**Kick-off: driverless table carrier**

An excavator plant moves its workpieces on welded steel tables, and the forklifts that shift them block the aisles. The plant wants a latent lifting AGV: a low driverless carrier that drives under a table, lifts it, takes it to the next station and sets it down. We will build 300 a year.

**The tables are fixed.**
- Between the legs there is 800 mm across and 1,220 mm lengthwise.
- The flat bars to lift by are 330 mm above the floor; the rails round the edge hang down to 320 mm.
- The top is 860 × 1,724 mm.
- A code sits under each table's middle, and stations have codes on the floor.

**Load.** 600 kg including the table, with its centre up to 80 mm from the table's middle and 0.8 m above the floor. The feet must clear the floor by 25 mm within 10 s, and the load must stay up without power.

**Movement.**
- 1.5 m/s empty and 0.8 m/s loaded, on slopes of 2 % and over 5 mm floor joints.
- Bays are narrow, so the carrier must be able to change its own heading under a raised table while the table keeps still.
- It must also be able to turn a table to a new heading.

**Energy.** Eight hours on a charge, then a recharge within two hours at the plant's 48 V docks, with nobody present.

**People.** They walk the same aisles. ISO 3691-4 applies, including its 0.3 m/s limit at the corners of a turning table. Where the lift comes down on the body, a finger must keep 25 mm of room (ISO 13854).

**Service.** Under 220 kg bare, for the maintenance hoist. The site is indoors and dry, with oil and dust on the floor.

We are a sheet-metal and machining shop. We have no press dies for steel, and no mould for a part a metre long.

## Design

**Living under a 320 mm rail**

The table fixes most of the outside. I set the lowered deck at 300 mm, 20 mm under the edge rails, and give the lift 60 mm of stroke. The first 30 mm closes the gap to the bars at 330 mm, and the other 30 mm raises the feet.

The body is 680 × 944 mm. With its bumpers it is 704 × 968 mm, which leaves 48 mm on each side between the legs. Turning on the spot, the bumpers sweep a circle of 1,111 mm. The legs' inner corners stand 729 mm from the table's middle, a circle of 1,459 mm, so the carrier can turn beneath the table.

A fixed deck would be simpler, but then the table turns with the carrier and its corners sweep 1.93 m. I therefore put the deck on a slewing ring with its own drive. The deck can turn the table, or hold it still while the chassis turns below.

**Grip that grows with the load**

I estimate 175 kg for the carrier, so 775 kg in all. Braking at 0.5 m/s² down a 2 % slope takes 775 × (0.5 + 0.2) = 540 N from two drive wheels.

Six wheels on a rigid frame would lift a drive wheel at the first floor joint. Sprung drive wheels follow the floor, but their grip is fixed. At a friction of 0.4 they need 1,350 N of preload, out of an empty weight of 1,720 N, and the empty carrier would hardly stand on its castors.

So each drive wheel shares a rocker with a rear castor, 350 mm apart, with the pivot midway. The front castors share a cross beam on a third pivot. The drive wheels then carry about a third of a centred load. With 600 kg sitting 80 mm forward they still carry 2,000 N at rest and, with the load's centre 0.8 m up, about 1,800 N while braking, which needs a friction of 0.3. Empty, braking at 1 m/s², they need about 0.38, so an oily floor is the real test. The ±3° of rocking lets wheel and castor differ by 18 mm in height.

The worst rear pivot carries 252 kg from a centred load and 112 kg more from the offset, or 3.6 kN. I use 4 kN to allow for braking. That puts 2 kN on each castor, rated 300 kg, and 2 kN on the drive wheel.

The wheel stands 64 mm outboard of its arm, so 128 N m twists the arm's neck. At 20 × 26 mm that gives about 56 MPa of shear, with 29 MPa of bending. Together that is about 100 MPa, and S355 plate of this thickness leaves a factor of 3.4 to yield. Fatigue at the gearbox pad's welds is still to be worked out. The arms are laser-cut, the pin's seat is bored, and the sensor's land is ground and tapped. With the castor's 25 mm trail swung outward, the twist on the pivot grows to 178 N m and raises one dry bush to about 6.2 kN, or 17 MPa on 25 × 15 mm.

Each wheel has a 750 W servo with brake, lying lengthwise beside it, and a sealed 14:1 right-angle gearbox. At 3,000 rpm a 175 mm wheel gives 1.96 m/s. Pulling away loaded up the slope, with 150 N of rolling resistance, takes 690 N × 0.0875 m / 2 = 30 N m a wheel. Steady climbing takes 13 N m. The drive gives 30 N m rated and 90 N m peak.

**Lifting 600 kg without a column in the middle**

Both cameras need the centre: one looks down at the floor code, the other up at the table's. That rules out a single central screw, whose guides would also have to take the whole 470 N m of an offset load. A scissor with 400 mm links folded to 10° needs 6.3 kN / tan 10° = 36 kN to start.

Four Tr30×6 screws near the corners of a 270 mm square share the load and resist its tilt. One 147-tooth idler, running round the camera's opening, turns all four, so they can't drift apart. The 400 W servo drives through 40:1 in all. That gives 7.5 mm/s, and 1.27 N m × 40 × 2π / 0.006 m × 0.23 efficiency is about 12 kN, against 6.3 kN needed. The lead angle of 4° lies below the friction angle, so the screws hold without power, and the motor has a brake as well.

Two steel columns in bronze bushes take the side loads. At the deck drive's peak of 300 N m each sees 750 N. That is 146 N m at its foot, or 187 MPa in the 20 mm spigot; quenched and tempered 42CrMo4 yields at about 750 MPa. A normal turn's 55 N m gives 34 MPa, which leaves room for the sharp shoulder.

The lift base is milled from 25 mm aluminium plate in one set-up, because the lift's gear centres depend on it. Lift plate and deck are aluminium too. In steel these three would add over 50 kg and break the 220 kg limit. The 12 mm deck sees about 70 MPa where it leaves the ring, even if only the ring's width of 310 mm works.

The deck uses the same gearmotor as the lift. Bringing a loaded table, about 185 kg m², to 17°/s in one second takes 55 N m; the drive gives 150 N m.

**A frame that parts gears from floor dirt**

A 10 mm S355 base plate carries the pivots. Four 4 mm walls welded on it stiffen it and close off the lift's gears from the open wheel wells. Dowel holes are reamed after welding. Most electrics sit on an aluminium tray round the lift.

The hood's side wall is one vacuum-formed ABS shell. It needs only a one-sided tool, and it lets radio through to the two antennas in front. At 944 mm long, that tool is a mould the shop lacks, so tool and forming must be bought in for 300 a year; no quote is in yet. A skirt rides with the lift plate and never leaves the wiper in the top cover, so no slit opens as the deck rises.

Nothing electrical turns with the deck. Four leads ride with the lift plate and hang in a free loop of 273 mm span to the front wall. The wheel motors' leads are tied along the rockers and loop up beside the pivots.

**Putting it together**

The chassis is welded, reamed and coated. Rockers and beam are lowered onto their dowels complete with wheels. The lift is built on a bench with its nuts set level, then bolted in. Lights, scanners, tray, electrics and battery follow. The wired hood comes down over the scanners and is plugged in through two hatches. The deck goes on last. Main fuses, isolator, hand charging and brake release sit behind a screwed cover in one side. Nipples under a plugged port in the deck feed the lift's nuts and gears.

**Against the brief**

- *Payload, 600 kg at 80 mm:* met by calculation. The lift gives 12 kN for 6.3 kN, and braking down the slope brings the load's centre to about 103 mm towards a tipping line at 139 mm. The gearbox's bearings under 2 kN of wheel load are to be tested.
- *Fit under the table:* met, with 20 mm above and 48 mm at each side.
- *Feet clear by 25 mm within 10 s:* met, 30 mm nominal in 8 s.
- *Load held without power:* met by the screws' friction; even without it the motor's brake would see only 0.15 N m, an eighth of the motor's rated torque.
- *Speed:* met by the drives, 1.96 m/s empty and 1 m/s loaded; whether the brakes allow it on oil is to be tested.
- *Slope and joints:* torque on the slope and the rockers' travel are met, and a joint is crossed rolling. Starting with both front castors against a 5 mm edge would take about 2 kN, more than the drive wheels can grip, so that is missed. The controller therefore backs off and takes the joint with a run-up, at a speed still to be tested. Grip on oil is to be tested. I then set braking, speed and scanner fields for the lowest grip found, which may cost speed.
- *Heading under a table:* met, a sweep of 1,111 mm inside the legs' 1,459 mm.
- *Turning a table:* met, 0.29 m/s at the corners.
- *The rest of ISO 3691-4:* missed in two points: the flanks stay unseen, and the check of the load's centre is not safety-rated. Scanners, bumper strips and stop buttons feed a safety controller; all else is to be assessed.
- *Finger gap:* met in normal use, 27.3 mm over the hatch screws. The columns' lower steps, which are the hard stops, allow 1 mm of overrun and leave 26.3 mm. An overrun of 2 mm would leave 25.3 mm, which tolerances can use up. The gap on the stops is to be measured.
- *Eight hours:* 117 W for the electronics, 74 W for driving 60 % of the time and 15 W for lift and deck make 206 W, or 1,650 Wh of 1,840 Wh. That is enough on paper for a new battery, with little left for ageing; to be tested. Aged to 80 % it holds 1,470 Wh and misses the eight hours, so a larger battery or an earlier replacement must be settled.
- *Recharge:* 36 Ah at 25 A is 1.4 h before the current tapers; to be tested. Nobody need plug it in, but the charge relay needs 24 V from a pilot contact in the dock. Whether the plant's docks have one is to be asked.
- *Mass:* 175 kg estimated, to be weighed.

Two weaknesses are my own trade-offs. The chassis stands on its pivots, so it tips back about a line 175 mm behind the deck's axis, not about the castors at 350 mm, and sideways about lines only 139 mm from the axis. Strain sensors over the pivots weigh each load as it leaves the floor, and one more than about 100 mm off centre is set down again. That check is not safety-rated. It must be: two-channel sensors read by the safety controller have to block lifting and travel past that limit, at a higher price. Three sensors need three plugs and the controller's face has room for two more, so its inputs and the leads' paths are to be worked out. And the scanners, in slots at the two ends, don't see beside the flanks, so tables may be turned only in marked zones with the sounder on. Each flank needs a safety scanner that stops the turn before the table reaches anyone; its place and its view past the legs are to be worked out, and it eats into the battery's reserve.

Neither of these two changes is in the model below yet. I won't release it before both are settled, and the run-up and the grip on oil are tested.

design.py (build123d, millimetres) builds the pieces and their assembly, and ends with product, the parts list, where each made piece names the folder of its shop programs. Its other words: bodies: what moves as one, the first standing still; joins: how the copies of a body hold; joints: a tree, each at 0 in the pose drawn; stops: copies that meet at the end of a range; couples: gears, screws, belts and cables; rolls: how it runs on the floor; cables: drawn only; order: each copy with the way it comes from, and how far; show: about six seconds of the product at work; along: threaded on before the wire is fixed; carries: the load of its use; yearly: how many are made in a year; spec: the ratings, loads, sizes and flows of such a product; drives: what moves each axis; tools: tool points with their payload. Part 1 of 4:

FILE: design.py
"""Latent lifting AGV, 600 kg: differential drive on rockers, four-screw lift, turning deck. The front is -y; the lift is up."""
import math
from functools import cache

from build123d import *


# Threads: pitch and clearance hole; heads: diameter, height, key
PITCH = {3: 0.5, 4: 0.7, 5: 0.8, 6: 1, 8: 1.25}
CLEAR = {3: 3.4, 4: 4.5, 5: 5.5, 6: 6.6, 8: 9}
CAP_HEAD = {3: (5.5, 3, 2.5), 4: (7, 4, 3), 5: (8.5, 5, 4), 6: (10, 6, 5), 8: (13, 8, 6)}
BUTTON_HEAD = {4: (7.6, 2.2, 2.5), 5: (9.5, 2.75, 3), 8: (14, 4.4, 5)}
COUNTERBORE = {6: (11, 6.5), 8: (15, 8)}
COUNTERSINK = {3: 6.8, 8: 18}
CLINCH_HOLE, RIVET_NUT_HOLE, DOWEL_D, DOWEL_SEAT, DOWEL_L, LEAD_IN, EDGE_BREAK = 5.4, 7, 8, 7.98, 20, 0.5, 0.5
# Deck, lift plate and motor stand take one dowel in a reamed hole and the other in a slot that points at it: length, width (8 F8)
DOWEL_SLOT = (10, 8.02)

# Grease nipple DIN 71412 A M6, and blind rivet nut M5
GREASE_NIPPLE_D = 6  # thread, major diameter
GREASE_NIPPLE_DEEP = 5.5  # length of the thread
GREASE_NIPPLE_AF = 7  # hexagon, across flats
GREASE_NIPPLE_BODY = 3  # height of the hexagon
GREASE_NIPPLE_ANGLE = 0  # the head's lean from the thread's axis
GREASE_NIPPLE_Z = 3  # height at which the head's axis leaves the thread's
GREASE_NIPPLE_OUT = 0  # along the head's axis to its foot
GREASE_NIPPLE_HEAD = 6.5  # diameter of the head's bead, which the coupler grips
RIVET_NUT_D = 5  # thread
RIVET_NUT_BODY = 6.9  # body diameter
RIVET_NUT_HEAD = 10  # head diameter
RIVET_NUT_HT = 1  # head thickness
RIVET_NUT_L = 15.5  # whole length before setting
RIVET_NUT_TL = 5.5  # threaded length, at the far end
RIVET_NUT_NECK = 5.6  # bore of the thin-walled neck

# Body in plan: straight sides, bowed ends, round corners
HALF_W, HALF_L, BOW_R, CORNER_R = 340, 472, 2500, 65
CORNER_X, BOW_Y = HALF_W - CORNER_R, HALF_L - BOW_R
BOW_ANGLE = math.asin(CORNER_X / (BOW_R - CORNER_R))
CORNER_Y = BOW_Y + (BOW_R - CORNER_R) * math.cos(BOW_ANGLE)


def end_y(x, inset):
    """Where the bowed end lies at x, inset from the shell's lower rim."""
    return BOW_Y + math.sqrt((BOW_R - inset) ** 2 - x * x)


def polar(radius, angle, centre=(0, 0)):
    return centre[0] + radius * math.cos(math.radians(angle)), centre[1] + radius * math.sin(math.radians(angle))


def bolt_circle(diameter, count, start=0, centre=(0, 0)):
    return [polar(diameter / 2, start + 360 * k / count, centre) for k in range(count)]


def pair(x, y):
    return [(-x, y), (x, y)]


def four(x, y):
    return pair(x, -y) + pair(x, y)


def oblong(width, height, radius, centre=(0, 0)):
    return [(centre[0] + u, centre[1] + v, radius) for u, v in pair(width / 2, -height / 2) + pair(-width / 2, height / 2)]


# Shell
SHELL_Z, SHELL_TOP, SHELL_WALL, DRAFT, SHOULDER_R, RIM_INSET = 56, 253, 3.6, 3, 12, 42
LEAN = math.tan(math.radians(DRAFT))
SLOT_Y, SLOT_LOW, SLOT_HIGH = 385, 166, 206
SIDE_NOTCH = [(-88, 203, 8), (88, 203, 8), (152, 241, 8), (152, 270), (-152, 270), (-152, 241, 8)]
END_NOTCH = [(-84, 230, 8), (84, 230, 8), (122, 239, 8), (122, 270), (-122, 270), (-122, 239, 8)]
WINDOW_X, WINDOW_END, WINDOW_LOW, WINDOW_HIGH, WINDOW_SLANT, WINDOW_R = 178, 305, 103, 150, 22, 5
CHARGE_NOTCH_W, CHARGE_NOTCH_TOP = 92, 94  # at the rear
SERVICE_Y, SERVICE_Z, SERVICE_OPENING = 293, 199, (126, 72, 5)  # in the right side, for isolator, fuses, brake release and charging socket
SERVICE_WINDOW = oblong(*SERVICE_OPENING, (SERVICE_Y, SERVICE_Z))
SERVICE_COVER, SERVICE_SCREWS, SERVICE_HOLE, GASKET_T, GASKET_HOLE = (176, 84, 8), four(77, 26), 6, 1.5, 11  # the nuts' heads limit the gasket's squeeze
SHELL_SCREWS = four(307, 220) + four(307, 350) + four(190, 432)  # all but the last four under the deck
PLAIN_WASHER_T = 0.8

# Top cover, slot liners and corner pockets
HOOD_T, HOOD_BEND, HOOD_GAP = 1.5, 1.5, 0.6
COVER_Z, COVER_INSET, COVER_HALF_L, COVER_BEND, SEAM = SHELL_TOP, 22, 446, 8, 1
LINER_FLANGE, LINER_SCREWS = 22, [(-240, 372), (0, 372), (240, 372)]
HATCH_AT, HATCH_OPENING, HATCH_LID, HATCH_T, HATCH_SCREWS = (242, -118), (76, 90, 8), (108, 102, 8), 1, pair(46, 0)  # over the hood's plugs
POCKET_Y, POCKET_WALL, POCKET_FLANGE, POCKET_DRAFT, POCKET_SEAT = 436, 2, 12, 1.5, SHELL_WALL + 0.1
POCKET_R = POCKET_WALL / 2  # inside corners; the outside ones have one wall more
STOP_X, PUSH_X, BUTTON_Z, BUTTON_HOLE = 255, 215, (WINDOW_LOW + WINDOW_HIGH) / 2, 16.2

# Chassis
BASE_Z, BASE_T, BASE_INSET = 25, 10, 19
FLOOR = BASE_Z + BASE_T
# The side walls are welded within 2 mm; they stand 4 clear of the lift's gears and 5 of the wheels' gearmotors.
FRAME_X, FRAME_Y, FRAME_L, FRAME_T, FRAME_TOP = 187, 226, 480, 4, 192
TRIM_T, TRIM_LIP = 1.2, 4
# Split entry frames, with two rows of slit inserts, close round finished leads; their cut-outs pass the largest plug.
WAY_PITCH, WAY_D, ENTRY_W, ENTRY_T, ENTRY_RIM, LONG_ENTRY, SHORT_ENTRY = 21, 8, 58, 17, 21, 4, 2
ENTRY_X, ENTRY_Z, SIDE_ENTRY_Y, SIDE_ENTRY_Z = -4, 160, 90, 148
# The posts screw into threads that are cut after welding. Their tops stray 0.3, the standoffs' 0.5; tray and cover allow 0.5 and 0.75.
POST_FLATS, POST_THREAD, POST_STUD, POST_STUD_L, POST_RELIEF, TRAY_POST_HOLE, COVER_POST_HOLE = 13, 12, 8, 10, (6, 2), 6, 6.5
POSTS = pair(95, -355) + pair(288, -200) + pair(288, 215)
RAIL_T, RAIL_H, RAIL_HALF_ANGLE, RAIL_SCREW_Z, RAIL_SCREW_ANGLES = 3, 23, 6, 46, (-5.2, -2.6, 2.6, 5.2)

# Bumpers, sills and corner lights
WRAP_Y, BUMPER_PROUD, BUMPER_H = 320, 12, 30  # the edge switches after 3 mm and gives 9 more before shell, lights or buttons touch
SILL_T, SILL_FOOT_X, SILL_KNEE_X, SILL_SLOPE, SILL_LEG, SILL_TAB = 2, 300, 328, 70, 18, (85, 272)
SILL_LIP, SILL_LIP_SLOPE = 14, 100  # it stands behind the shell's skirt and keeps it off the tyre
SILL_SCREWS = four(309, 110) + four(309, 255)
LIGHT_X, LIGHT_Z, LIGHT_H, LIGHT_INSET, LIGHT_GAP = 160, FLOOR + RAIL_H, 20, 36, 1
LIGHT_SCREWS = [(185, 436), (300, 417)]
LIGHT_TAPER = 10  # along the side a light's back runs outward by so much, clear of a raised rear castor

# Running gear
WHEEL_D, WHEEL_W, TRACK, HUB_D, HUB_WEB, WHEEL_PILOT = 175, 40, 600, 162, 14, 32
TYRE_LIP_W, TYRE_LIP_H = 5, 2  # the tyre's lips reach down on both sides of the hub's knurled crest
AXLE_Z = WHEEL_D / 2
WHEEL_SCREWS = bolt_circle(56, 6)
# The rockers pivot midway between wheel and castor, so the drive wheels carry a third of a centred load.
# The chassis stands on three pivots, so a load's centre must lie within 100 of the deck's axis, or its moment stay under 260 N m (one station 60 kg the heavier).
# The strain sensors are zeroed before each lift and weigh the load as it leaves the floor; one outside these limits is set down again.
ROCKER_X, REAR_CASTOR_Y, CASTOR_Y, FRONT_CASTOR_X, ROCK = 236, 350, 325, 200, 3
PIVOT_Y = REAR_CASTOR_Y / 2
ARM_T, PAD_T, PIN_D, PIN_L = 20, 10, 25, 64
# The bushes' collars run on the pin's ground shoulders, so the plate's thickness (21.5 at most, coated) is not in the stack.
PIN_BOSS_D, PIN_BOSS_L, PIN_ROOT_R, END_PLAY, COLLAR_T = 32, 24, 0.8, 0.4, 1.5
GAUGE_SEAT, GAUGE_L, GAUGE_W, GAUGE_H, GAUGE_OUTLET, GAUGE_SCREWS, GAUGE_THREAD = 40, 56, 18, 12, 8, pair(20, 0), 10  # a strain sensor over each pivot
ARM_WINDOW, TIE_HOLES = [(-30, -16, 10), (-30, 20, 10), (-88, 20, 10), (-78, -16, 10)], [(-65, 29), (-65, 48), (-175, 78)]
SEAT_FACE = (PIN_BOSS_L + END_PLAY) / 2 + COLLAR_T
SEAT_T, SEAT_BORE, SEAT_R, SEAT_FOOT_L, SEAT_FOOT_H, SEAT_SCREW = 20, 28, 22, 92, 16, 36
SEAT_DOWEL, SEAT_DOWEL_DEPTH = 22, 13
SEAT_CHAMFER = COLLAR_T  # clears the bend under the collar of a wrapped bush to ISO 3547
# The arms land flat on their buffers. A wheel's rated load squeezes them by 0.5 degrees more; the motors are clear for 1.4.
BUFFER_D, BUFFER_H, BUFFER_ARM = 40, 10, 72
GEARBOX_W, GEARBOX_L, GEARBOX_LOW, GEARBOX_HIGH, HYPOID_OFFSET, NECK_L = 80, 100, 40, 55, 18, 20
GEARBOX_SCREWS, GEARBOX_DOWELS = four(27, 38), [(-31, -20), (31, 20)]
# The rocker's neck runs into its leg in a wide round. The gearbox pad is forked round it, and its welds run on to the ends of the prongs.
HEEL_R, PAD_FORK_W, PAD_FORK_DEPTH, PAD_FORK_R = 30, ARM_T + 2, 20, 2
PAD_R, PRONG_END, PRONG_TIP = 8, 75, 12  # the prong on the wheel's side reaches past the neck
CASTOR_D, CASTOR_W, CASTOR_H, CASTOR_TRAIL, CASTOR_PLATE, CASTOR_PLATE_T, CASTOR_LEG, CASTOR_WELL = 75, 22, 105, 25, 104, 6, 14, 152
CASTOR_SCREWS = four(40, 40)
CASTORS = pair(FRONT_CASTOR_X, -CASTOR_Y) + pair(ROCKER_X, REAR_CASTOR_Y)
SEAT_MID = SEAT_FACE + SEAT_T / 2
SEAT_SCREWS, SEAT_DOWELS = ([(x + u, y + v) for x, y in pair(ROCKER_X, PIVOT_Y) for u, v in four(SEAT_MID, along)] + [(u, v - CASTOR_Y) for u, v in four(along, SEAT_MID)]
                            for along in (SEAT_SCREW, SEAT_DOWEL))
BUFFERS = [(x, y + v) for x, y in pair(ROCKER_X, PIVOT_Y) for v in (-BUFFER_ARM, BUFFER_ARM)] + pair(BUFFER_ARM, -CASTOR_Y)

# Servo motors: flange, shaft, shaft's reach, and the lengths of stator, brake and encoder
SERVO_750, SERVO_400 = (80, 19, 44, 95, 40, 30), (60, 14, 43, 80, 35, 30)
REDUCER_W, REDUCER_L, REDUCER_INPUT, REDUCER_PILOT, REDUCER_SHAFT, REDUCER_SHOULDER = 62, 98, 67, 40, 16, 19
REDUCER_SCREWS = bolt_circle(64, 4, 45)
SERVO_PLUGS, SERVO_PLUG_L, SERVO_PLUG_RISE = (-9, 9), 30, 8  # motor with brake, encoder

# Lift
STROKE, LOW_OVERRUN, HIGH_OVERRUN, LEAD, SCREW_D, JOURNAL_D, SCREW_TOP = 60, 1, 2, 6, 30, 20, 280
MODULE, BACKLASH, PINION_TEETH, GEAR_TEETH, IDLER_TEETH, RING_TEETH = 2, 0.16, 22, 44, 147, 163
WHEEL_RATIO, REDUCER_RATIO = 14, 20
GEAR_W, GEAR_HUB, PINION_W = 16, 7, 20
GEAR_KEY, PINION_KEY = (6, 20, 3.5, 2.8), (5, 16, 3, 2.3)  # DIN 6885: width, length, depth in shaft and in hub
LIFT_BASE_W, LIFT_BASE_L, LIFT_BASE_T = 352, 440, 25
BED = FLOOR + LIFT_BASE_T
GEAR_Z = BED + GEAR_HUB
# The screws stand a whole number of mesh steps apart, so their keyways and timing holes all point the same way and the nuts are level.
SCREW_ANGLES = [360 * step / (IDLER_TEETH + GEAR_TEETH) for step in (24, 72, -72, -24)]
TIMING_HOLE, TIMING_HOLE_D = (32, 0), 5
LIFT_PINION_ANGLE, TURN_PINION_ANGLE = 69, 249
SCREWS = [polar(MODULE * (IDLER_TEETH + GEAR_TEETH) / 2, a) for a in SCREW_ANGLES]
LIFT_PINION = polar(MODULE * (IDLER_TEETH + PINION_TEETH) / 2, LIFT_PINION_ANGLE)
TURN_PINION = polar(MODULE * (RING_TEETH + PINION_TEETH) / 2, TURN_PINION_ANGLE)
BEARING_OD, BEARING_W, BEARING_SHOULDER = 47, 20.6, 41  # bearing 3204
IDLER_BEARING = (100, 125, 13)  # bearing 6820
WASHER_T, STOP_WASHER_T, CAMERA_PLATE_T = 3, 5, 4
HUB_PILOT, HUB_BORE, LENS_HOLE, PINION_WELL = 66, 56, 42, 30
IDLER_WINDOWS, IDLER_WINDOW_D = bolt_circle(206, 8), 58
RETAINER_SCREWS = bolt_circle(59, 6, 90)  # they take the lead screws' pull when the lift meets its lower stops
HUB_SCREWS = bolt_circle(84, 4, 45)
LIFT_BASE_SCREWS = four(160, 62) + four(140, 202)
LIFT_BASE_WINDOWS = [(bolt_circle(200, 4), 80), (bolt_circle(230, 4, 45), 60)]
COLUMNS, COLUMN_D, COLUMN_SPIGOT = [(-76, 184), (76, -184)], 25, 20
LIFT_BASE_OPENINGS = [*LIFT_BASE_WINDOWS, ([LIFT_PINION], PINION_WELL), ([(0, 0)], HUB_PILOT), (COLUMNS, COLUMN_SPIGOT)]
BUSH_OD, BUSH_FLANGE_D, BUSH_FLANGE_T, BUSH_L, BUSH_LAND = 38, 62, 6, 68, 33
BUSH_SCREWS = bolt_circle(50, 4, 45)
STAND_W, STAND_H, STAND_T, STAND_NOSE, STAND_FOOT = 72, 44, 15, 34, (36, 62)
STAND_SCREWS, STAND_DOWELS, STAND_SLOT_DEPTH = pair(10, 49), pair(26, 49), DOWEL_L / 2 + 2
PLATE_W, PLATE_L, PLATE_T, PLATE_R, PLATE_LOW = 340, 438, 15, 45, 230
PLATE_Z = PLATE_LOW + STROKE
PLATE_TOP = PLATE_Z + PLATE_T
NUT_SCREWS, NUT_FLANGE_T, NUT_PILOT = bolt_circle(50, 4), 14, 36
# The skirt rides with the lift plate. It never leaves the top cover's wiper, and shuts in ring, pinion and screws up to the deck.
SKIRT_T, SKIRT_LOW, SKIRT_H, SKIRT_GAP, WIPER_PRESS = 3, COVER_Z - 3, 91, 4, 0.3
SKIRT_END_SCREWS, SKIRT_SIDE_SCREWS, SKIRT_THREAD = (-30, 30), (20, 95), 9
LIFT_OPENING = (PLATE_W + 2 * (SKIRT_T + SKIRT_GAP), PLATE_L + 2 * (SKIRT_T + SKIRT_GAP), PLATE_R + SKIRT_T + SKIRT_GAP)
# Four nipples feed the nuts, a fifth a pipe that, lowered, ends over a screw gear's teeth. All lie on the circle that the deck's port sweeps.
NUT_PORT_R, GREASE_WAY, PIPE_D, PIPE_L, PIPE_THREAD = 25, 3, 6, 150, 8
GEAR_NIPPLE = polar(MODULE * GEAR_TEETH / 2, 75, SCREWS[1])
NIPPLES = [polar(NUT_PORT_R, 45 + 90 * k, screw) for k, screw in enumerate(SCREWS)] + [GEAR_NIPPLE]
HANGER_Y, HANGER_T, HANGER_RISE = 60, 4, 45  # the gland hanger; its entry frame stands so much over the fixed one
HANGER_SCREWS = [(ENTRY_X + u, HANGER_Y + 22) for u in (-18, 18)]
MAST_X, MAST_T, MAST_W, MAST_TOP, MAST_SCREWS = -172, 4, 76, 182, [(-157, -28), (-157, 28)]
SENSOR_W, SENSOR_H, SENSOR_FOOT, SENSOR_SCREWS, ZERO_SENSOR = 18, 37, 4, pair(15, 0), (0, 190)
SENSOR_SOCKET, SENSOR_PLUG_D, SENSOR_PLUG_END = Plane((0, SENSOR_W / 2, 22), (1, 0, 0), (0, 1, 0)), 10, 34  # straight M8 plug, IEC 61076-2-104
# The switches' plugs lie level, high over the gears, and point at the side entry. The flag has a finger for down and a paddle for up.
DOWN_AT, UP_AT = (-28, SIDE_ENTRY_Z - WAY_PITCH / 2), (6, SIDE_ENTRY_Z + WAY_PITCH / 2)
LIMIT_SWITCHES = [Plane((MAST_X, y, z), (0, 0, -1), (1, 0, 0)).location for y, z in (DOWN_AT, UP_AT)]
ZERO_LEAD, ZERO_LEAD_HOLE = (60, ZERO_SENSOR[1]), 16
FLAG_T, FLAG_X, FLAG_W, FLAG_LAP, FLAG_SCREWS = 2, MAST_X + SENSOR_H + 2, 20, 8, [(-115, -22), (-115, 22)]
FLAG_SLOT_L = 12  # the flag slides on its screws to set its gap to the switches

# Slewing ring
RING_BORE, RING_RACE, RING_H, RING_STEP = 190, 250, 35, 5
RING_SCREWS, RING_DOWELS = bolt_circle(215, 8), bolt_circle(215, 2, 247.5)  # the first dowel stands by the pinion and sets the mesh

# Deck. Lowered, it stays 30 over the top cover and 27 over its screws, 1 less on the hard stops: a finger needs 25 (ISO 13854).
DECK_W, DECK_L, DECK_T, DECK_R, DECK_EDGE, DECK_PAD_T = 640, 850, 12, 80, 2, 3
DECK_PAD = [(x, y, 10) for x, y in pair(DECK_W / 2 - 12, 175)] + [(x, y, DECK_R - 12) for x, y in pair(12 - DECK_W / 2, DECK_L / 2 - 12)]
DECK_Z = PLATE_TOP + RING_STEP + RING_H
DECK_TOP = DECK_Z + DECK_T + DECK_PAD_T
DECK_OPENING, DECK_SCREWS, DECK_DOWELS = 185, bolt_circle(285, 8), bolt_circle(285, 2, 22.5)
LIFTING_THREADS = four(200, 120)  # M8, for DIN 580 eye bolts when the robot is craned
GREASE_PORT, GREASE_PORT_D = (MODULE * (IDLER_TEETH + GEAR_TEETH) / 2 + NUT_PORT_R, 0), 30  # turned over each nipple, column and the pinion
ZERO_POCKET_D, ZERO_POCKET_DEPTH = 30, 6  # the zero switch sees the deck at 3 mm and loses it here

# Electrics: length, width, height, and sockets as (plug, face, two places on that face)
TRAY_T, TRAY_HALF_W, TRAY_HALF_L, TRAY_NOTCH, UNIT_FOOT, SOCKET_L = 6, 312, 373, (232, 245), 4, 8
TRAY_TOP = FRAME_TOP + TRAY_T
TRAY_FOOT = 5  # of the units on and under the tray, whose screws end 1 short of its far face
SIDE_SLOT, FRONT_SLOT = (64, 92, 8), (130, 40, 8)
TRAY_SLOTS = [(x, y, SIDE_SLOT) for x, y in pair(264, 118)] + [(x, -265, FRONT_SLOT) for x in (-190, 0, 190)]
# A socket with its plug in it: width, height, length
MAIN_PLUG, POWER_PLUG, MOTOR_PLUG, SMALL_PLUG, COAX_PLUG = (24, 15, 30), (20, 13, 30), (17, 15, 30), (12, 11, 18), (8, 8, 14)


def row(plug, face, z, pitch, *names):
    return {name: (plug, face, pitch * (k - (len(names) - 1) / 2), z) for k, name in enumerate(names)}


UNITS = {
    "Servo driver": (74, 160, 40, {"supply": (POWER_PLUG, "+y", -25, 28), "motor A": (MOTOR_PLUG, "+y", 0, 11), "encoder A": (SMALL_PLUG, "+y", 0, 28),
                                   "resistor": (POWER_PLUG, "+y", 25, 11), "release": (SMALL_PLUG, "+y", 25, 28), "motor B": (MOTOR_PLUG, "-y", 0, 11),
                                   "encoder B": (SMALL_PLUG, "-y", 25, 11), **row(SMALL_PLUG, "-y", 28, 25, "CAN out", "CAN in", "safety")}),
    "Main fuse": (64, 44, 42, {**row(MAIN_PLUG, "-y", 11, 32, "battery", "load"), "charge": (POWER_PLUG, "-y", -21, 31), "manual": (POWER_PLUG, "-y", 2, 31),
                               "logic": (SMALL_PLUG, "-y", 23, 31)}),
    "Charge socket": (44, 44, 28, {"lead": (POWER_PLUG, "-y", 0, 19)}),
    "Brake release": (36, 44, 42, {**row(SMALL_PLUG, "-y", 31, 16, "left", "right"), **row(SMALL_PLUG, "-y", 14, 16, "supply", "safety")}),
    "Contactor": (56, 56, 44, {"in": (MAIN_PLUG, "+y", -14, 11), "out": (MAIN_PLUG, "+y", -14, 31), "coil": (SMALL_PLUG, "-y", -14, 31)}),
    "Power terminal": (60, 40, 30, {"in": (MAIN_PLUG, "+z", 14, 0), "left": (POWER_PLUG, "+z", -15, -10), "right": (POWER_PLUG, "+z", -15, 9)}),
    "Charge relay": (50, 40, 30, {"dock": (POWER_PLUG, "+x", -10, 20), "out": (POWER_PLUG, "+z", 12, -10), "coil": (SMALL_PLUG, "+z", -14, 0),
                                  "pilot": (SMALL_PLUG, "+z", 12, 10)}),
    "Brake resistor": (80, 24, 20, {"lead": (POWER_PLUG, "+z", -25, 0)}),
    "Antenna": (24, 20, 16, {"lead": (COAX_PLUG, "-y", 0, 9)}),
    "Converter": (100, 60, 30, row(SMALL_PLUG, "-y", 17, 16, "board", "controller", "switch", "safety", "release", "in")),
    "Controller": (140, 72, 44, {**row(SMALL_PLUG, "-y", 27, 25, "Ethernet", "safety", "drives", "battery", "supply"), **row(COAX_PLUG, "-y", 12, 100, "right", "left")}),
    "Network switch": (60, 72, 40, {**row(SMALL_PLUG, "-y", 12, 20, "front", "floor", "deck"), **row(SMALL_PLUG, "-y", 27, 20, "rear", "supply", "controller")}),
    "Safety relay": (92, 72, 42, {**row(SMALL_PLUG, "-y", 8, 15, "right driver", "contactor", "rear bumper", "front bumper", "front scanner", "left driver"),
                                  **row(SMALL_PLUG, "-y", 21, 15, "release", "lift down", "lift up", "deck zero"),
                                  **row(SMALL_PLUG, "-y", 34, 15, "rear scanner", "front stop", "reset", "rear stop", "supply", "controller")}),
    "Code camera": (46, 46, 35, {"lead": (SMALL_PLUG, "+x", -10, 24)}),
    "Battery": (320, 144, 210, {"load": (MAIN_PLUG, "+x", 35, 115), **row(SMALL_PLUG, "-x", 160, 25, "on", "CAN", "charge relay")}),
    "Scanner": (60, 60, 62, {"Ethernet": (SMALL_PLUG, "+x", -17, 32), "safety": (SMALL_PLUG, "-x", -17, 32)}),
    "Hood socket": (32, 36, 16, {**row(SMALL_PLUG, "+y", 8, 16, "push in", "stop in"), **row(SMALL_PLUG, "-y", 8, 16, "push", "stop")}),
}
ON_TRAY = {
    "Servo driver": [(-262, -40, 0), (262, -40, 0)],  # left wheel and deck, right wheel and lift
    "Main fuse": [(292, 325, -90)], "Brake release": [(292, 250, -90)], "Contactor": [(226, 200, 0)], "Converter": [(-276, 305, 90)],
    "Controller": [(0, -336, 180)], "Network switch": [(150, -336, 180)], "Safety relay": [(252.5, -336, 180)],
}
ON_BASE = {"Power terminal": [(120, 400, 0)], "Charge relay": [(-122, 400, 0)], "Brake resistor": [(-285, 148, 90), (285, 148, 90)], "Antenna": [(-112, -430, 180), (112, -430, 180)]}
HOOD_SOCKET_AT, HOOD_SOCKET_SCREWS = (HATCH_AT[0], -185), [(0, -10), (0, 10)]  # under the top cover, with its plugs in the hatch
CHARGE_SOCKET_AT = (292, 290)  # under the tray
BOARD_L, BOARD_W, BOARD_T, BOARD_AT, BOARD_RISE, BOARD_HOLE = 180, 70, 1.6, (-210, -336), 10, 3.2
BOARD_SCREWS = four(85, 30) + [(-2.5, 4)]
BOARD_PLUGS = [(-70 + 15 * k, 26) for k in range(10)]
BATTERY_Y, BATTERY_SCREWS, BATTERY_FLUTE = 306, four(149, 61), 22
HOOD_STANDOFF, LIGHT_STANDOFF, BOARD_STANDOFF = (5, COVER_Z - TRAY_TOP, 15, 8), (4, RAIL_H, 6, 7), (3, BOARD_RISE, 6, 5.5)  # thread, length, stud, flats
SCANNER_Y, SCANNER_Z, SCANNER_HOLE, SCANNER_SCREWS = 422, 98, 56, pair(36, 0)
STOOL_T, STOOL_HALF, STOOL_W, STOOL_SCREWS = 4, 54, 40, pair(72, 0)
CHARGER_SCREWS = pair(30, 390)
SPEAKER_AT, SPEAKER_SCREWS = (-98, -268), four(23, 23)

# The table that it carries
TUBE, TUBE_WALL, GRID_BAR_W, GRID_BAR_H = 30, 2, 50, 20
LEG_X, LEG_Y, LEG_L, FOOT_Z, TOP_L, TOP_T = 415, 625, 762, 30, 1724, 3
GRID_X, RUNG_Y, MIDDLE_Y = 155, 320, 190
GRID_TOP = DECK_TOP + GRID_BAR_H
GRID_Z, BAR_Z, TOP_FRAME_Z = GRID_TOP - TUBE / 2, GRID_TOP - GRID_BAR_H / 2, FOOT_Z + LEG_L + TUBE / 2
TABLE_Z = FOOT_Z + LEG_L + TUBE + TOP_T
STATIONS, BRACKET_T = [(0, -440), (0, 440)], 50
HIGH_STEP, LOW_STEP = 152, 80
BRACKET = [(185, 0), (390, 0), (390, 228, 6), (340, 228, 6), (340, HIGH_STEP), (295, HIGH_STEP), (220, LOW_STEP), (200, LOW_STEP), (185, 45)]
BRACKET_HOLE, BRACKET_HOLE_D, BRACKET_TOE, BRACKET_TOE_H = (365, 202), 16, (150, 185), 10

# Half sections of the turned pieces: radius, height, chamfer
CREST, LEDGE = HUB_D / 2, HUB_D / 2 - TYRE_LIP_H
RIM_SECTION = [(LEDGE, 0), (LEDGE, TYRE_LIP_W), (CREST, TYRE_LIP_W), (CREST, WHEEL_W - TYRE_LIP_W), (LEDGE, WHEEL_W - TYRE_LIP_W), (LEDGE, WHEEL_W)]
HUB_SECTION = [(WHEEL_PILOT / 2, 0, LEAD_IN), *RIM_SECTION, (CREST - 8, WHEEL_W, 1), (CREST - 8, HUB_WEB, 3), (WHEEL_PILOT / 2, HUB_WEB, LEAD_IN)]
PIN_RUN, PIN_PRESS = PIN_D - 0.04, PIN_BOSS_D + 0.05
PIN_HALF = [(PIN_PRESS / 2, PIN_BOSS_L / 2, LEAD_IN), (PIN_RUN / 2, PIN_BOSS_L / 2), (PIN_RUN / 2, PIN_L / 2, 1), (0, PIN_L / 2)]
PIN_SECTION = [(r, -z, *edge) for r, z, *edge in PIN_HALF[::-1]] + PIN_HALF
GEAR_TIP, PINION_TIP, IDLER_TIP = (MODULE * (teeth + 2) / 2 for teeth in (GEAR_TEETH, PINION_TEETH, IDLER_TEETH))
GEAR_SECTION = [(JOURNAL_D / 2, -GEAR_HUB, LEAD_IN), (15, -GEAR_HUB, LEAD_IN), (15, 0), (GEAR_TIP, 0), (GEAR_TIP, GEAR_W), (JOURNAL_D / 2, GEAR_W, LEAD_IN)]
PINION_SECTION = [(REDUCER_SHAFT / 2, 0, LEAD_IN), (PINION_TIP, 0), (PINION_TIP, PINION_W), (REDUCER_SHAFT / 2, PINION_W, LEAD_IN)]
IDLER_SEAT = IDLER_BEARING[1] - 0.04  # N7
HUB_SEAT = IDLER_BEARING[0] - 0.02  # g6: the inner ring stands still and is clamped, and the aluminium hub needs room to grow
IDLER_SECTION = [(IDLER_SEAT / 2, 0, LEAD_IN), (IDLER_TIP, 0), (IDLER_TIP, GEAR_W), (59.5, GEAR_W), (59.5, IDLER_BEARING[2]), (IDLER_SEAT / 2, IDLER_BEARING[2])]
HUB_TOP = GEAR_HUB + IDLER_BEARING[2]
IDLER_HUB_SECTION = [(HUB_BORE / 2, -8), (HUB_PILOT / 2 - 0.02, -8, LEAD_IN), (HUB_PILOT / 2 - 0.02, 0), (53.5, 0), (53.5, GEAR_HUB),
                     (HUB_SEAT / 2, GEAR_HUB), (HUB_SEAT / 2, HUB_TOP, LEAD_IN), (37, HUB_TOP), (37, HUB_TOP - 2), (HUB_BORE / 2, HUB_TOP - 2)]
COLUMN_STEP = PLATE_LOW + PLATE_T - BUSH_L - LOW_OVERRUN - BED
COLUMN_H, COLUMN_FOOT, COLUMN_RUN, COLUMN_THREAD = COLUMN_STEP + BUSH_LAND + STROKE + LOW_OVERRUN + HIGH_OVERRUN, LIFT_BASE_T - 0.5, COLUMN_D - 0.06, 16
COLUMN_SECTION = [(0, -COLUMN_FOOT), (COLUMN_SPIGOT / 2 - 0.015, -COLUMN_FOOT, 1), (COLUMN_SPIGOT / 2 - 0.015, 0), (16, 0), (16, COLUMN_STEP, LEAD_IN),
                  (COLUMN_RUN / 2, COLUMN_STEP), (COLUMN_RUN / 2, COLUMN_H, 1), (0, COLUMN_H)]
BUSH_SECTION = [(COLUMN_D / 2, -BUSH_L, 1), (BUSH_OD / 2 - 0.015, -BUSH_L, 1), (BUSH_OD / 2 - 0.015, 0), (BUSH_FLANGE_D / 2, 0), (BUSH_FLANGE_D / 2, BUSH_FLANGE_T, LEAD_IN),
                (15.5, BUSH_FLANGE_T, LEAD_IN), (15.5, BUSH_LAND - BUSH_L), (COLUMN_D / 2, BUSH_LAND - BUSH_L)]

UP = (Align.CENTER, Align.CENTER, Align.MIN)
DOWN = (Align.CENTER, Align.CENTER, Align.MAX)
FLIP = Rot(180, 0, 0)
ENDS = [Location(), Rot(0, 0, 180)]


# ---------------------------------------------------------------- Sketches and features that several pieces share

def outline(corners, plane=Plane.XY):
    """A face through corners (u, v) or (u, v, radius)."""
    spots, runs = [Vector(*c[:2]) for c in corners], []
    for k, corner in enumerate(corners):
        here = spots[k]
        if len(corner) == 2:
            runs.append([here])
            continue
        back, on = (spots[k - 1] - here).normalized(), (spots[(k + 1) % len(spots)] - here).normalized()
        half, radius = math.acos(back.dot(on)) / 2, corner[2]
        reach = radius / math.tan(half)
        runs.append([here + back * reach, here + (back + on).normalized() * (radius / math.sin(half) - radius), here + on * reach])
    edges = []
    for run, following in zip(runs, runs[1:] + runs[:1]):
        if len(run) == 3:
            edges.append(Edge.make_three_point_arc(*run))
        if (following[0] - run[-1]).length > 1e-6:
            edges.append(Edge.make_line(run[-1], following[0]))
    face = Face(Wire(edges))
    return plane * (face if face.normal_at().Z > 0 else -face)


def folded(path, thickness, radius, plane):
    """The section of a sheet whose middle follows path, bent with that inside radius."""
    spots = [Vector(*p) for p in path]
    ways = [(b - a).normalized() for a, b in zip(spots, spots[1:])]
    sides = {1: [], -1: []}
    for spot, before, after in zip(spots, ways[:1] + ways, ways + ways[-1:]):
        out = Vector(-(before + after).Y, (before + after).X) * (thickness / 2 / (1 + before.dot(after)))
        turn = before.cross(after).Z
        for side, corners in sides.items():
            at = spot + out * side
            corners.append((at.X, at.Y) if abs(turn) < 1e-9 else (at.X, at.Y, radius if turn * side > 0 else radius + thickness))
    return outline(sides[1] + sides[-1][::-1], plane)


def chamfered(section):
    """The corners of a half section with their chamfers worked out."""
    spots, corners = [Vector(*c[:2]) for c in section], []
    for k, corner in enumerate(section):
        neighbours = (spots[k - 1], spots[(k + 1) % len(spots)])
        corners += [spots[k] + (n - spots[k]).normalized() * corner[2] for n in neighbours] if len(corner) == 3 else [spots[k]]
    return [(c.X, c.Y) for c in corners]


def turn(section, mode=Mode.ADD):
    revolve(outline(chamfered(section), Plane.XZ), Axis.Z, mode=mode)


def holes(places, diameter):
    """Holes right through, along z."""
    with Locations(*places):
        Cylinder(diameter / 2, 800, mode=Mode.SUBTRACT)


def sink(places, diameter, top, depth):
    with Locations(*[(x, y, top) for x, y in places]):
        Cylinder(diameter / 2, depth, align=DOWN, mode=Mode.SUBTRACT)


def lead_in(places, diameter, z, below=False, size=LEAD_IN):
    with Locations(*[Pos(x, y, z) * Rot(180 * below, 0, 0) for x, y in places]):
        Cone(diameter / 2 - size, diameter / 2 + size, 2 * size, align=DOWN, mode=Mode.SUBTRACT)


def dowel_slot(dowels, z=0):
    """The outline of the second dowel's slot, in line with the first dowel."""
    first, second = (Vector(x, y, z) for x, y in dowels)
    with BuildSketch(Plane(second, second - first, (0, 0, 1)), mode=Mode.PRIVATE) as slot:
        SlotOverall(*DOWEL_SLOT)
    return slot.sketch


def blind_thread(place, size, depth):
    """A tapped hole into -z of place, drilled three pitches deeper."""
    core, drilled = (size - PITCH[size]) / 2, depth + 3 * PITCH[size]
    with Locations(place):
        Cylinder(size / 2, depth, align=DOWN, mode=Mode.SUBTRACT)
        Cylinder(core, drilled, align=DOWN, mode=Mode.SUBTRACT)


def block(x, y, z, mode=Mode.ADD):
    """A box between two values on each axis."""
    with Locations((sum(x) / 2, sum(y) / 2, sum(z) / 2)):
        Box(*(abs(b - a) for a, b in (x, y, z)), mode=mode)


def rims(plate):
    """The edges of a plate's lower and upper face."""
    levels = plate.edges().group_by(Axis.Z)
    return levels[0] + levels[-1]


def meeting(piece, *bodies):
    """The edges of a piece along which the skins of these bodies meet."""
    return piece.edges().filter_by(lambda edge: all(body.shell().distance_to(edge @ 0.5) < 0.001 for body in bodies))


def around(centres, pattern):
    return [(x + u, y + v) for x, y in centres for u, v in pattern]


def plan(inset, z=0):
    """The body's outline in plan, inset from the shell's lower rim."""
    corner, bow, side = CORNER_R - inset, BOW_R - inset, HALF_W - inset
    x, y = bow * math.sin(BOW_ANGLE), BOW_Y + bow * math.cos(BOW_ANGLE)
    with BuildSketch(Plane.XY.offset(z), mode=Mode.PRIVATE) as sketch:
        with BuildLine():
            for s in (1, -1):
                Line((s * side, -s * CORNER_Y), (s * side, s * CORNER_Y))
                RadiusArc((s * side, s * CORNER_Y), (s * x, s * y), -corner)
                RadiusArc((s * x, s * y), (-s * x, s * y), -bow)
                RadiusArc((-s * x, s * y), (-s * side, s * CORNER_Y), -corner)
        make_face()
    return sketch.sketch


def lining(z):
    """The inset at which sheet metal clears the shell's wall at height z."""
    return (z - SHELL_Z) * LEAN + SHELL_WALL + HOOD_GAP


@cache
def skin(wall=0, below=0):
    """The shell's outer body, or the room inside a wall."""
    with BuildPart(mode=Mode.PRIVATE) as body:
        extrude(plan(wall - below * LEAN, SHELL_Z - below), SHELL_TOP - wall - SHELL_Z + below, taper=DRAFT)
        fillet(body.edges().group_by(Axis.Z)[-1], SHOULDER_R - wall)
    return body.part


def window(side=1, grow=0):
    """The corners of a recess's mouth, seen from the end."""
    low, high, slant = WINDOW_LOW - grow, WINDOW_HIGH + grow, math.radians(WINDOW_SLANT)
    toe = WINDOW_X - grow * (1 / math.cos(slant) + math.tan(slant))
    corners = [(toe, low), (WINDOW_END + grow, low), (WINDOW_END + grow, high), (toe + (high - low) * math.tan(slant), high)]
    return [(side * x, z, WINDOW_R + grow) for x, z in corners]


def toothed(teeth, z=0):
    """The face of a 20 degree involute spur gear, with a tooth on +x."""
    pitch = MODULE * teeth / 2
    base, root, tip = pitch * math.cos(math.radians(20)), pitch - 1.25 * MODULE, pitch + MODULE
    start = max(base, root)

    def flank(radius, tooth, side):
        roll = [math.tan(a) - a for a in (math.radians(20), math.acos(min(base / radius, 1)))]
        half = (math.pi * MODULE / 2 - BACKLASH) / (2 * pitch) + roll[0] - roll[1]
        return (*polar(radius, 360 * tooth / teeth + side * math.degrees(half)), z)

    edges = []
    for k in range(teeth):
        for side in (-1, 1):
            edges.append(Edge.make_three_point_arc(*(flank(r, k, side) for r in (start, (start + tip) / 2, tip))))
            if start > root:
                edges.append(Edge.make_line(flank(root, k, side), flank(start, k, side)))
        edges += [Edge.make_line(flank(tip, k, -1), flank(tip, k, 1)), Edge.make_line(flank(root, k, 1), flank(root, k + 1, -1))]
    return Face(Wire(edges))


def hub_keyway(bore, key):
    block((0, bore / 2 + key[3]), (-key[0] / 2, key[0] / 2), (-50, 50), Mode.SUBTRACT)


def key_seat(shaft, key, z):
    """The floor of a shaft's keyway."""
    return Plane((shaft / 2 - key[2], 0, z), (0, 0, 1), (1, 0, 0))


def entry_length(count):
    return count * WAY_PITCH + 2 * ENTRY_RIM


def entry_ways(count):
    return [((k - (count - 1) / 2) * WAY_PITCH, v * WAY_PITCH / 2) for v in (-1, 1) for k in range(count)]


def entry_screws(count):
    return four((count * WAY_PITCH + 25) / 2, 16)


def entry_cut_out(place, count):
    """The opening and the screw holes in the sheet behind an entry frame."""
    with BuildSketch(Plane(place), mode=Mode.PRIVATE) as opening:
        RectangleRounded(count * WAY_PITCH + 7, 36, 3)
        with Locations(*entry_screws(count)):
            Circle(CLEAR[5] / 2)
    extrude(opening.sketch, 2 * FRAME_T, both=True, mode=Mode.SUBTRACT)


def unit_screws(name):
    length, width = UNITS[name][:2]
    return [(s * (length / 2 + 6), s * (width / 2 - 7)) for s in (1, -1)]


def socket_plane(name, socket):
    """The foot of a unit's socket; z points along the lead."""
    length, width, height, sockets = UNITS[name]
    _, face, u, v = sockets[socket]
    s = 1 if face[0] == "+" else -1
    return Plane(*{"x": ((s * length / 2, u, v), (0, s, 0), (s, 0, 0)), "y": ((u, s * width / 2, v), (-s, 0, 0), (0, s, 0)), "z": ((u, v, height), (1, 0, 0), (0, 0, 1))}[face[1]])


def carried(place, pattern):
    """A pattern of holes as it lies in plan once its piece is placed."""
    return [tuple((place * Pos(*p)).position)[:2] for p in pattern]


UNIT_PLACES = {name: [Pos(x, y, z) * Rot(0, 0, a) for x, y, a in spots] for units, z in ((ON_TRAY, TRAY_TOP), (ON_BASE, FLOOR)) for name, spots in units.items()}
UNIT_SCREWS, BASE_UNIT_SCREWS = ([p for name in units for place in UNIT_PLACES[name] for p in carried(place, unit_screws(name))] for units in (ON_TRAY, ON_BASE))
CHARGE_SOCKET = Pos(*CHARGE_SOCKET_AT, FRAME_TOP) * Rot(0, 0, 90) * FLIP
SERVICE = Pos(HALF_W - (SERVICE_Z - SHELL_Z) * LEAN, SERVICE_Y, SERVICE_Z) * Rot(0, -DRAFT, 0) * Plane.YZ.location
SERVICE_NUTS = [SERVICE * Pos(*p) for p in SERVICE_SCREWS]
HATCHES = [end * Pos(*HATCH_AT, COVER_Z + HOOD_T) for end in ENDS]
SKIRTS = [end * Pos(0, 0, PLATE_Z + PLATE_T / 2) * Rot(90, 0, 0) for end in ENDS]
SKIRT_SCREWS = [Pos(x, 0, PLATE_L / 2 + SKIRT_T) for x in SKIRT_END_SCREWS]
SKIRT_SCREWS += [Pos(s * (PLATE_W / 2 + SKIRT_T), 0, z) * Rot(0, s * 90, 0) for s in (-1, 1) for z in SKIRT_SIDE_SCREWS]
SKIRT_THREADS = [Pos(0, 0, -PLATE_TOP) * half * screw * Pos(0, 0, -SKIRT_T) for half in SKIRTS for screw in SKIRT_SCREWS]
FRONT_ENTRY = Pos(ENTRY_X, -FRAME_Y - FRAME_T, ENTRY_Z) * Rot(90, 0, 0)
HANGER_ENTRY = Pos(ENTRY_X, HANGER_Y, ENTRY_Z + HANGER_RISE) * Rot(90, 0, 90)
SIDE_ENTRY = Pos(-FRAME_X - FRAME_T, SIDE_ENTRY_Y, SIDE_ENTRY_Z) * Rot(0, -90, 0)
ZERO_PLACE = Pos(*ZERO_SENSOR, PLATE_TOP) * Rot(0, 0, -90)
HOOD_SOCKETS = [end * Pos(*HOOD_SOCKET_AT, COVER_Z) * FLIP for end in ENDS]  # front, rear
SOCKET_SCREWS = [p for place in HOOD_SOCKETS for p in carried(place, HOOD_SOCKET_SCREWS)]
CAMERAS = [Pos(0, 0, BED + HUB_TOP + CAMERA_PLATE_T) * Rot(0, 0, -90), Pos(0, 0, PLATE_Z) * Rot(0, 0, 180) * FLIP]
FLOOR_CAMERA_SCREWS, DECK_CAMERA_SCREWS = (carried(place, unit_screws("Code camera")) for place in CAMERAS)
RAIL_SCREWS = [Pos(0, BOW_Y, RAIL_SCREW_Z) * Rot(0, 0, a) * Pos(0, BOW_R - BASE_INSET - RAIL_T) * Rot(90, 0, 0) for a in RAIL_SCREW_ANGLES]


# ---------------------------------------------------------------- Hood

def side_cuts(*windows):
    """Cut-outs are routed with the shell lying on its opposite wall, so they rise inward by the draft."""
    return [Pos(HALF_W - 8, 0) * Rot(0, DRAFT, 0) * outline(corners, Plane.YZ) for corners in (SIDE_NOTCH, *windows)]


def end_cuts():
    return [Pos(0, 16 - HALF_L) * Rot(DRAFT, 0, 0) * outline(corners, Plane.XZ) for corners in (END_NOTCH, window(1), window(-1))]


def make_shell():
    with BuildPart() as shell:
        add(skin())
        add(skin(SHELL_WALL, 1), mode=Mode.SUBTRACT)
        extrude(plan(RIM_INSET, SHELL_TOP), -10, mode=Mode.SUBTRACT)
        for end, side in zip(ENDS, (side_cuts(SERVICE_WINDOW), side_cuts())):
            extrude([end * face for face in side + end_cuts()], 55, both=True, mode=Mode.SUBTRACT)
        for s in (1, -1):  # scanner slots
            block((-HALF_W, HALF_W), (s * SLOT_Y, s * HALF_L), (SLOT_LOW, SLOT_HIGH), Mode.SUBTRACT)
        for u, v in four(1, 1):  # notches for the lights
            block((u * (LIGHT_X - LIGHT_GAP), u * 400), (v * (WRAP_Y - LIGHT_GAP), v * 500), (0, LIGHT_Z + LIGHT_H + LIGHT_GAP), Mode.SUBTRACT)
        block((-CHARGE_NOTCH_W / 2, CHARGE_NOTCH_W / 2), (SLOT_Y, 500), (0, CHARGE_NOTCH_TOP), Mode.SUBTRACT)
        holes(SHELL_SCREWS, CLEAR[4])
        with Locations(*SERVICE_NUTS):
            Cylinder(RIVET_NUT_HOLE / 2, 4 * SHELL_WALL, mode=Mode.SUBTRACT)
    return shell.part


def lid(size, thickness, screws, hole):
    with BuildPart() as plate:
        with BuildSketch():
            RectangleRounded(*size)
        extrude(amount=thickness)
        holes(screws, hole)
    return plate.part


def make_service_cover():
    return lid(SERVICE_COVER, HOOD_T, SERVICE_SCREWS, SERVICE_HOLE)


def make_service_gasket():
    with BuildPart() as gasket:
        with BuildSketch():
            RectangleRounded(*SERVICE_COVER)
            RectangleRounded(*SERVICE_OPENING, mode=Mode.SUBTRACT)
        extrude(amount=GASKET_T)
        holes(SERVICE_SCREWS, GASKET_HOLE)
    return gasket.part


def make_hatch():
    return lid(HATCH_LID, HATCH_T, HATCH_SCREWS, CLEAR[4])

def make_top_cover():
    """The black top; its cheeks and tongues are bent down into the shell's notches."""
    heights = (COVER_Z + HOOD_T / 2, SLOT_LOW)
    cheek = [(HALF_W - (z - SHELL_Z) * LEAN - HOOD_T, z) for z in heights]
    tongue = [(end_y(END_NOTCH[2][0], (z - SHELL_Z) * LEAN) - HOOD_T / 2, z) for z in heights]
    tabs = []
    for half, notch, across, along in ((cheek, SIDE_NOTCH, Plane.XZ, Plane.YZ), (tongue, END_NOTCH, Plane.YZ, Plane.XZ)):
        with BuildPart() as tab:
            extrude(folded([(-u, z) for u, z in half[::-1]] + half, HOOD_T, COVER_BEND, across), HALF_W, both=True)
            extrude(outline([(u - math.copysign(SEAM, u), z + SEAM, *r) for u, z, *r in notch], along), HALF_L, both=True, mode=Mode.INTERSECT)
        tabs.append(tab.part)
    with BuildPart() as cover:
        extrude(plan(COVER_INSET, COVER_Z), HOOD_T)
        Box(2 * HALF_W, 2 * COVER_HALF_L, 4 * SHELL_TOP, mode=Mode.INTERSECT)
        add(tabs)
        with BuildSketch(Plane.XY.offset(COVER_Z)):  # the lift's skirt rises through it
            RectangleRounded(*LIFT_OPENING)
        extrude(amount=HOOD_T, mode=Mode.SUBTRACT)
        with BuildSketch(*HATCHES):
            RectangleRounded(*HATCH_OPENING)
            with Locations(*HATCH_SCREWS):
                Circle(CLINCH_HOLE / 2)
        extrude(amount=-HOOD_T, mode=Mode.SUBTRACT)
        holes(SHELL_SCREWS + SOCKET_SCREWS + [(x, s * y) for x, y in LINER_SCREWS for s in (1, -1)], CLEAR[4])
        holes(POSTS, COVER_POST_HOLE)
    return cover.part


def make_slot_floor():
    """Floor and back wall of a scanner slot, with a flange under the top cover."""
    wall, low, top = SLOT_Y - HOOD_T / 2, SLOT_LOW - HOOD_T / 2, COVER_Z - HOOD_T / 2
    wide, narrow = HALF_W - lining(SLOT_LOW), HALF_W - lining(COVER_Z)
    edge = [(wide, SLOT_LOW - 5), (wide, SLOT_LOW + 5), (narrow, COVER_Z - 22), (290, COVER_Z - 10), (290, COVER_Z + 5)]
    with BuildPart() as liner:
        extrude(folded([(HALF_L, low), (wall, low), (wall, top), (SLOT_Y - LINER_FLANGE, top)], HOOD_T, HOOD_BEND, Plane.YZ), HALF_W, both=True)
        extrude(outline(edge + [(-x, z) for x, z in edge[::-1]], Plane.XZ), -HALF_L, mode=Mode.INTERSECT)
        extrude(plan(lining(SLOT_LOW)), SHELL_TOP, mode=Mode.INTERSECT)
        holes([(0, SCANNER_Y)], SCANNER_HOLE)
        holes(LINER_SCREWS, CLINCH_HOLE)
    return liner.part


def make_slot_roof():
    wall, z = SLOT_Y + HOOD_T / 2, SLOT_HIGH + HOOD_T / 2
    with BuildPart() as roof:
        extrude(folded([(HALF_L, z), (wall, z), (wall, SLOT_HIGH + LINER_FLANGE)], HOOD_T, HOOD_BEND, Plane.YZ), HALF_W, both=True)
        extrude(plan(lining(SLOT_HIGH + LINER_FLANGE)), SHELL_TOP, mode=Mode.INTERSECT)
    return roof.part


def recess(side, wall=0):
    """The room of a recess, or its outside, with the mould's draft and the round at its floor."""
    with BuildPart(mode=Mode.PRIVATE) as room:
        extrude(-outline(window(side, wall), Plane.XZ.offset(HALF_L)), HALF_L - POCKET_Y + wall, taper=POCKET_DRAFT)
        fillet(room.faces().sort_by(Axis.Y)[-1].edges(), POCKET_R + wall)
    return room.part


def pocket(side, buttons):
    """A recess behind a window, with a flange that is bonded to the shell."""
    with BuildPart() as cup:
        extrude(outline(window(side, POCKET_FLANGE), Plane.XZ.offset(SLOT_Y)), 100)
        add(skin(POCKET_SEAT + POCKET_WALL, 1), mode=Mode.SUBTRACT)
        add(recess(side, POCKET_WALL))
        add(skin(POCKET_SEAT, 1), mode=Mode.INTERSECT)
        add(recess(side), mode=Mode.SUBTRACT)
        fillet(meeting(cup, skin(POCKET_SEAT + POCKET_WALL, 1), recess(side, POCKET_WALL)), POCKET_R)  # the flange's root
        fillet(meeting(cup, skin(POCKET_SEAT, 1), recess(side)), POCKET_R + POCKET_WALL)  # the mouth
        for x in buttons:
            with Locations(Plane.XZ.offset(POCKET_Y) * Pos(x, BUTTON_Z)):
                Cylinder(BUTTON_HOLE / 2, 4 * POCKET_WALL, mode=Mode.SUBTRACT)
    return cup.part


def make_button_pocket():
    return pocket(1, (STOP_X, PUSH_X))


def make_plain_pocket():
    return pocket(-1, ())


def light_back(inset):
    """The room behind a light, in plan."""
    x, room = HALF_W - inset, plan(inset)
    with BuildSketch(mode=Mode.PRIVATE) as back:
        add(room)
        Polygon((x, CORNER_Y), (x, WRAP_Y), (x + LIGHT_TAPER, WRAP_Y), align=None)
    return back.sketch


def make_light_guide():
    with BuildPart() as guide:  # its ends are square
        extrude(plan(0), LIGHT_H / 2, both=True)
        extrude(light_back(LIGHT_INSET), LIGHT_H, both=True, mode=Mode.SUBTRACT)
        block((LIGHT_X, 400), (WRAP_Y, 500), (-LIGHT_H, LIGHT_H), Mode.INTERSECT)
        holes(LIGHT_SCREWS, CLEAR[4])
    return guide.part


def make_led_tape():
    with BuildPart() as tape:
        extrude(light_back(LIGHT_INSET), 6, both=True)
        extrude(light_back(LIGHT_INSET + 2), LIGHT_H, both=True, mode=Mode.SUBTRACT)
        block((LIGHT_X, 400), (WRAP_Y + 5, 500), (-LIGHT_H, LIGHT_H), Mode.INTERSECT)
        y = end_y(LIGHT_X, LIGHT_INSET + 1.5)
        block((LIGHT_X - 8, LIGHT_X + 2), (y - 8, y), (-5, 5))  # socket
    return tape.part


def make_bumper():
    with BuildPart() as bumper:
        extrude(plan(-BUMPER_PROUD, BASE_Z), BUMPER_H)
        fillet(bumper.edges().group_by(Axis.Z)[0], 10)
        fillet(bumper.edges().group_by(Axis.Z)[-1], 4)
        extrude(plan(BASE_INSET), SHELL_TOP, mode=Mode.SUBTRACT)
        block((-400, 400), (WRAP_Y, 500), (0, SHELL_TOP), Mode.INTERSECT)
        with Locations(*RAIL_SCREWS):
            Cylinder(2.5, 13, align=DOWN, mode=Mode.SUBTRACT)
        with Locations((-130, end_y(130, 13), BASE_Z + BUMPER_H)):  # lead's outlet
            Cylinder(4, 4, align=UP)
    return bumper.part


def make_sill():
    knee = (SILL_KNEE_X, FLOOR + SILL_T / 2)
    heel = polar(SILL_LEG, SILL_SLOPE, knee)
    slope = Pos(knee[0], 0, knee[1]) * Rot(0, -SILL_SLOPE, 0)
    with BuildPart() as sill:
        extrude(folded([(SILL_FOOT_X, knee[1]), knee, heel, polar(SILL_LIP, SILL_LIP_SLOPE, heel)], SILL_T, SILL_T, Plane.XZ), WRAP_Y - 2, both=True)
        with Locations(slope):  # the foot is cut away at the wheel and the castors
            for span in ((-WRAP_Y, -SILL_TAB[1]), (-SILL_TAB[0], SILL_TAB[0]), (SILL_TAB[1], WRAP_Y)):
                block((-40, 4), span, (-40, 40), Mode.SUBTRACT)
        holes(SILL_SCREWS, CLEAR[5])
    return sill.part


# ---------------------------------------------------------------- Chassis

BASE_OPENINGS = [(CASTORS, CASTOR_WELL), ([(0, 0)], 120), (SCREWS + COLUMNS, 44)]  # the camera sees the floor through the middle one
BASE_HOLES = [
    ([SPEAKER_AT] + bolt_circle(34, 6, 0, SPEAKER_AT), 9),
    (SEAT_SCREWS + LIFT_BASE_SCREWS + BUFFERS, 8),
    (SEAT_DOWELS, DOWEL_SEAT),
    (POSTS, POST_STUD),
    (around([(0, BATTERY_Y)], BATTERY_SCREWS), 6),
    (SILL_SCREWS + CHARGER_SCREWS + around([(0, -SCANNER_Y), (0, SCANNER_Y)], STOOL_SCREWS), 5),
    ([p for x, y in LIGHT_SCREWS for p in four(x, y)] + around([SPEAKER_AT], SPEAKER_SCREWS) + BASE_UNIT_SCREWS, 4),
]


def base_plate_blank():
    with BuildPart() as plate:
        extrude(plan(BASE_INSET), BASE_T)
        with BuildSketch():  # wells for the wheels and their gearboxes
            with Locations(*pair(TRACK / 2 + 24, 0)):
                RectangleRounded(100, 164, 8)
            with Locations(*pair(ROCKER_X + 10, 0)):
                RectangleRounded(GEARBOX_W + 26, GEARBOX_L + 6, 8)
        extrude(amount=BASE_T, mode=Mode.SUBTRACT)
        for places, diameter in BASE_OPENINGS + BASE_HOLES:
            holes(places, diameter)
    return plate.part


def make_base_plate():
    """All edges of the underside are broken; on top, those of the outline and the openings."""
    drilled = max(diameter for _, diameter in BASE_HOLES)
    with BuildPart() as plate:
        add(base_plate_blank())
        under, *_, upper = plate.edges().group_by(Axis.Z)
        chamfer(under + upper.filter_by(lambda edge: not edge.is_closed or edge.radius > drilled), EDGE_BREAK)
    return plate.part


def frame_web(length, *entry):
    """A closed wall between the lift's gears and the wheels' bays."""
    with BuildPart() as web:
        with BuildSketch():
            Rectangle(length, FRAME_TOP - FLOOR, align=(Align.CENTER, Align.MIN))
        extrude(amount=FRAME_T)
        if entry:
            entry_cut_out(*entry)
    return web.part


def make_side_member():
    return frame_web(FRAME_L)


def make_left_member():
    return frame_web(FRAME_L, Pos(-SIDE_ENTRY_Y, SIDE_ENTRY_Z - FLOOR) * Rot(0, 0, 90), SHORT_ENTRY)


def make_cross_member():
    return frame_web(2 * FRAME_X, Pos(ENTRY_X, ENTRY_Z - FLOOR), LONG_ENTRY)


def make_rear_member():
    return frame_web(2 * FRAME_X)


def make_post():
    foot, stud, neck = FLOOR - FRAME_TOP, POST_STUD / 2, POST_RELIEF[0] / 2
    with BuildPart() as post:
        with BuildSketch():
            RegularPolygon(POST_FLATS / 2, 6, major_radius=False)
        extrude(amount=foot)
        turn([(0, foot), (neck, foot), (neck, foot - POST_RELIEF[1]), (stud, foot - POST_RELIEF[1]), (stud, foot - POST_STUD_L, 0.8), (0, foot - POST_STUD_L)])
        blind_thread(Location(), 5, POST_THREAD)
    return post.part


def make_bumper_rail():
    centre = (0, BOW_Y)
    with BuildPart() as rail:
        with BuildSketch(Plane.XY.offset(FLOOR)):
            with BuildLine():
                arcs = [CenterArc(centre, BOW_R - BASE_INSET - t, 90 - RAIL_HALF_ANGLE, 2 * RAIL_HALF_ANGLE) for t in (0, RAIL_T)]
                for end in (0, 1):
                    Line(arcs[0] @ end, arcs[1] @ end)
            make_face()
        extrude(amount=RAIL_H)
        with Locations(*RAIL_SCREWS):
            Cylinder(CLEAR[5] / 2, 4 * RAIL_T, mode=Mode.SUBTRACT)
    return rail.part


def make_tray():
    with BuildPart() as tray:
        side = [(TRAY_HALF_W, -TRAY_HALF_L, 8), (TRAY_HALF_W, TRAY_HALF_L, 8), (TRAY_NOTCH[0], TRAY_HALF_L, 8), (*TRAY_NOTCH, 8), (FRAME_X, TRAY_NOTCH[1], 4), (FRAME_X, -FRAME_Y, 5)]
        extrude(outline(side + [(-x, y, r) for x, y, r in side[::-1]]), TRAY_T)
        with BuildSketch():  # cable slots
            for x, y, size in TRAY_SLOTS:
                with Locations((x, y)):
                    RectangleRounded(*size)
        extrude(amount=TRAY_T, mode=Mode.SUBTRACT)
        holes(POSTS, TRAY_POST_HOLE)
        holes(UNIT_SCREWS + carried(CHARGE_SOCKET, unit_screws("Charge socket")), 4)
        holes(around([BOARD_AT], BOARD_SCREWS), 3)
    return tray.part


def make_scanner_stool():
    low, high = FLOOR + STOOL_T / 2, SCANNER_Z - STOOL_T / 2
    half = [(STOOL_HALF, high), (STOOL_HALF, low), (STOOL_HALF + 28, low)]
    with BuildPart() as stool:
        extrude(folded([(-x, z) for x, z in half[::-1]] + half, STOOL_T, STOOL_T, Plane.XZ), STOOL_W / 2, both=True)
        holes(STOOL_SCREWS, CLEAR[5])
        holes(SCANNER_SCREWS, 4)
    return stool.part
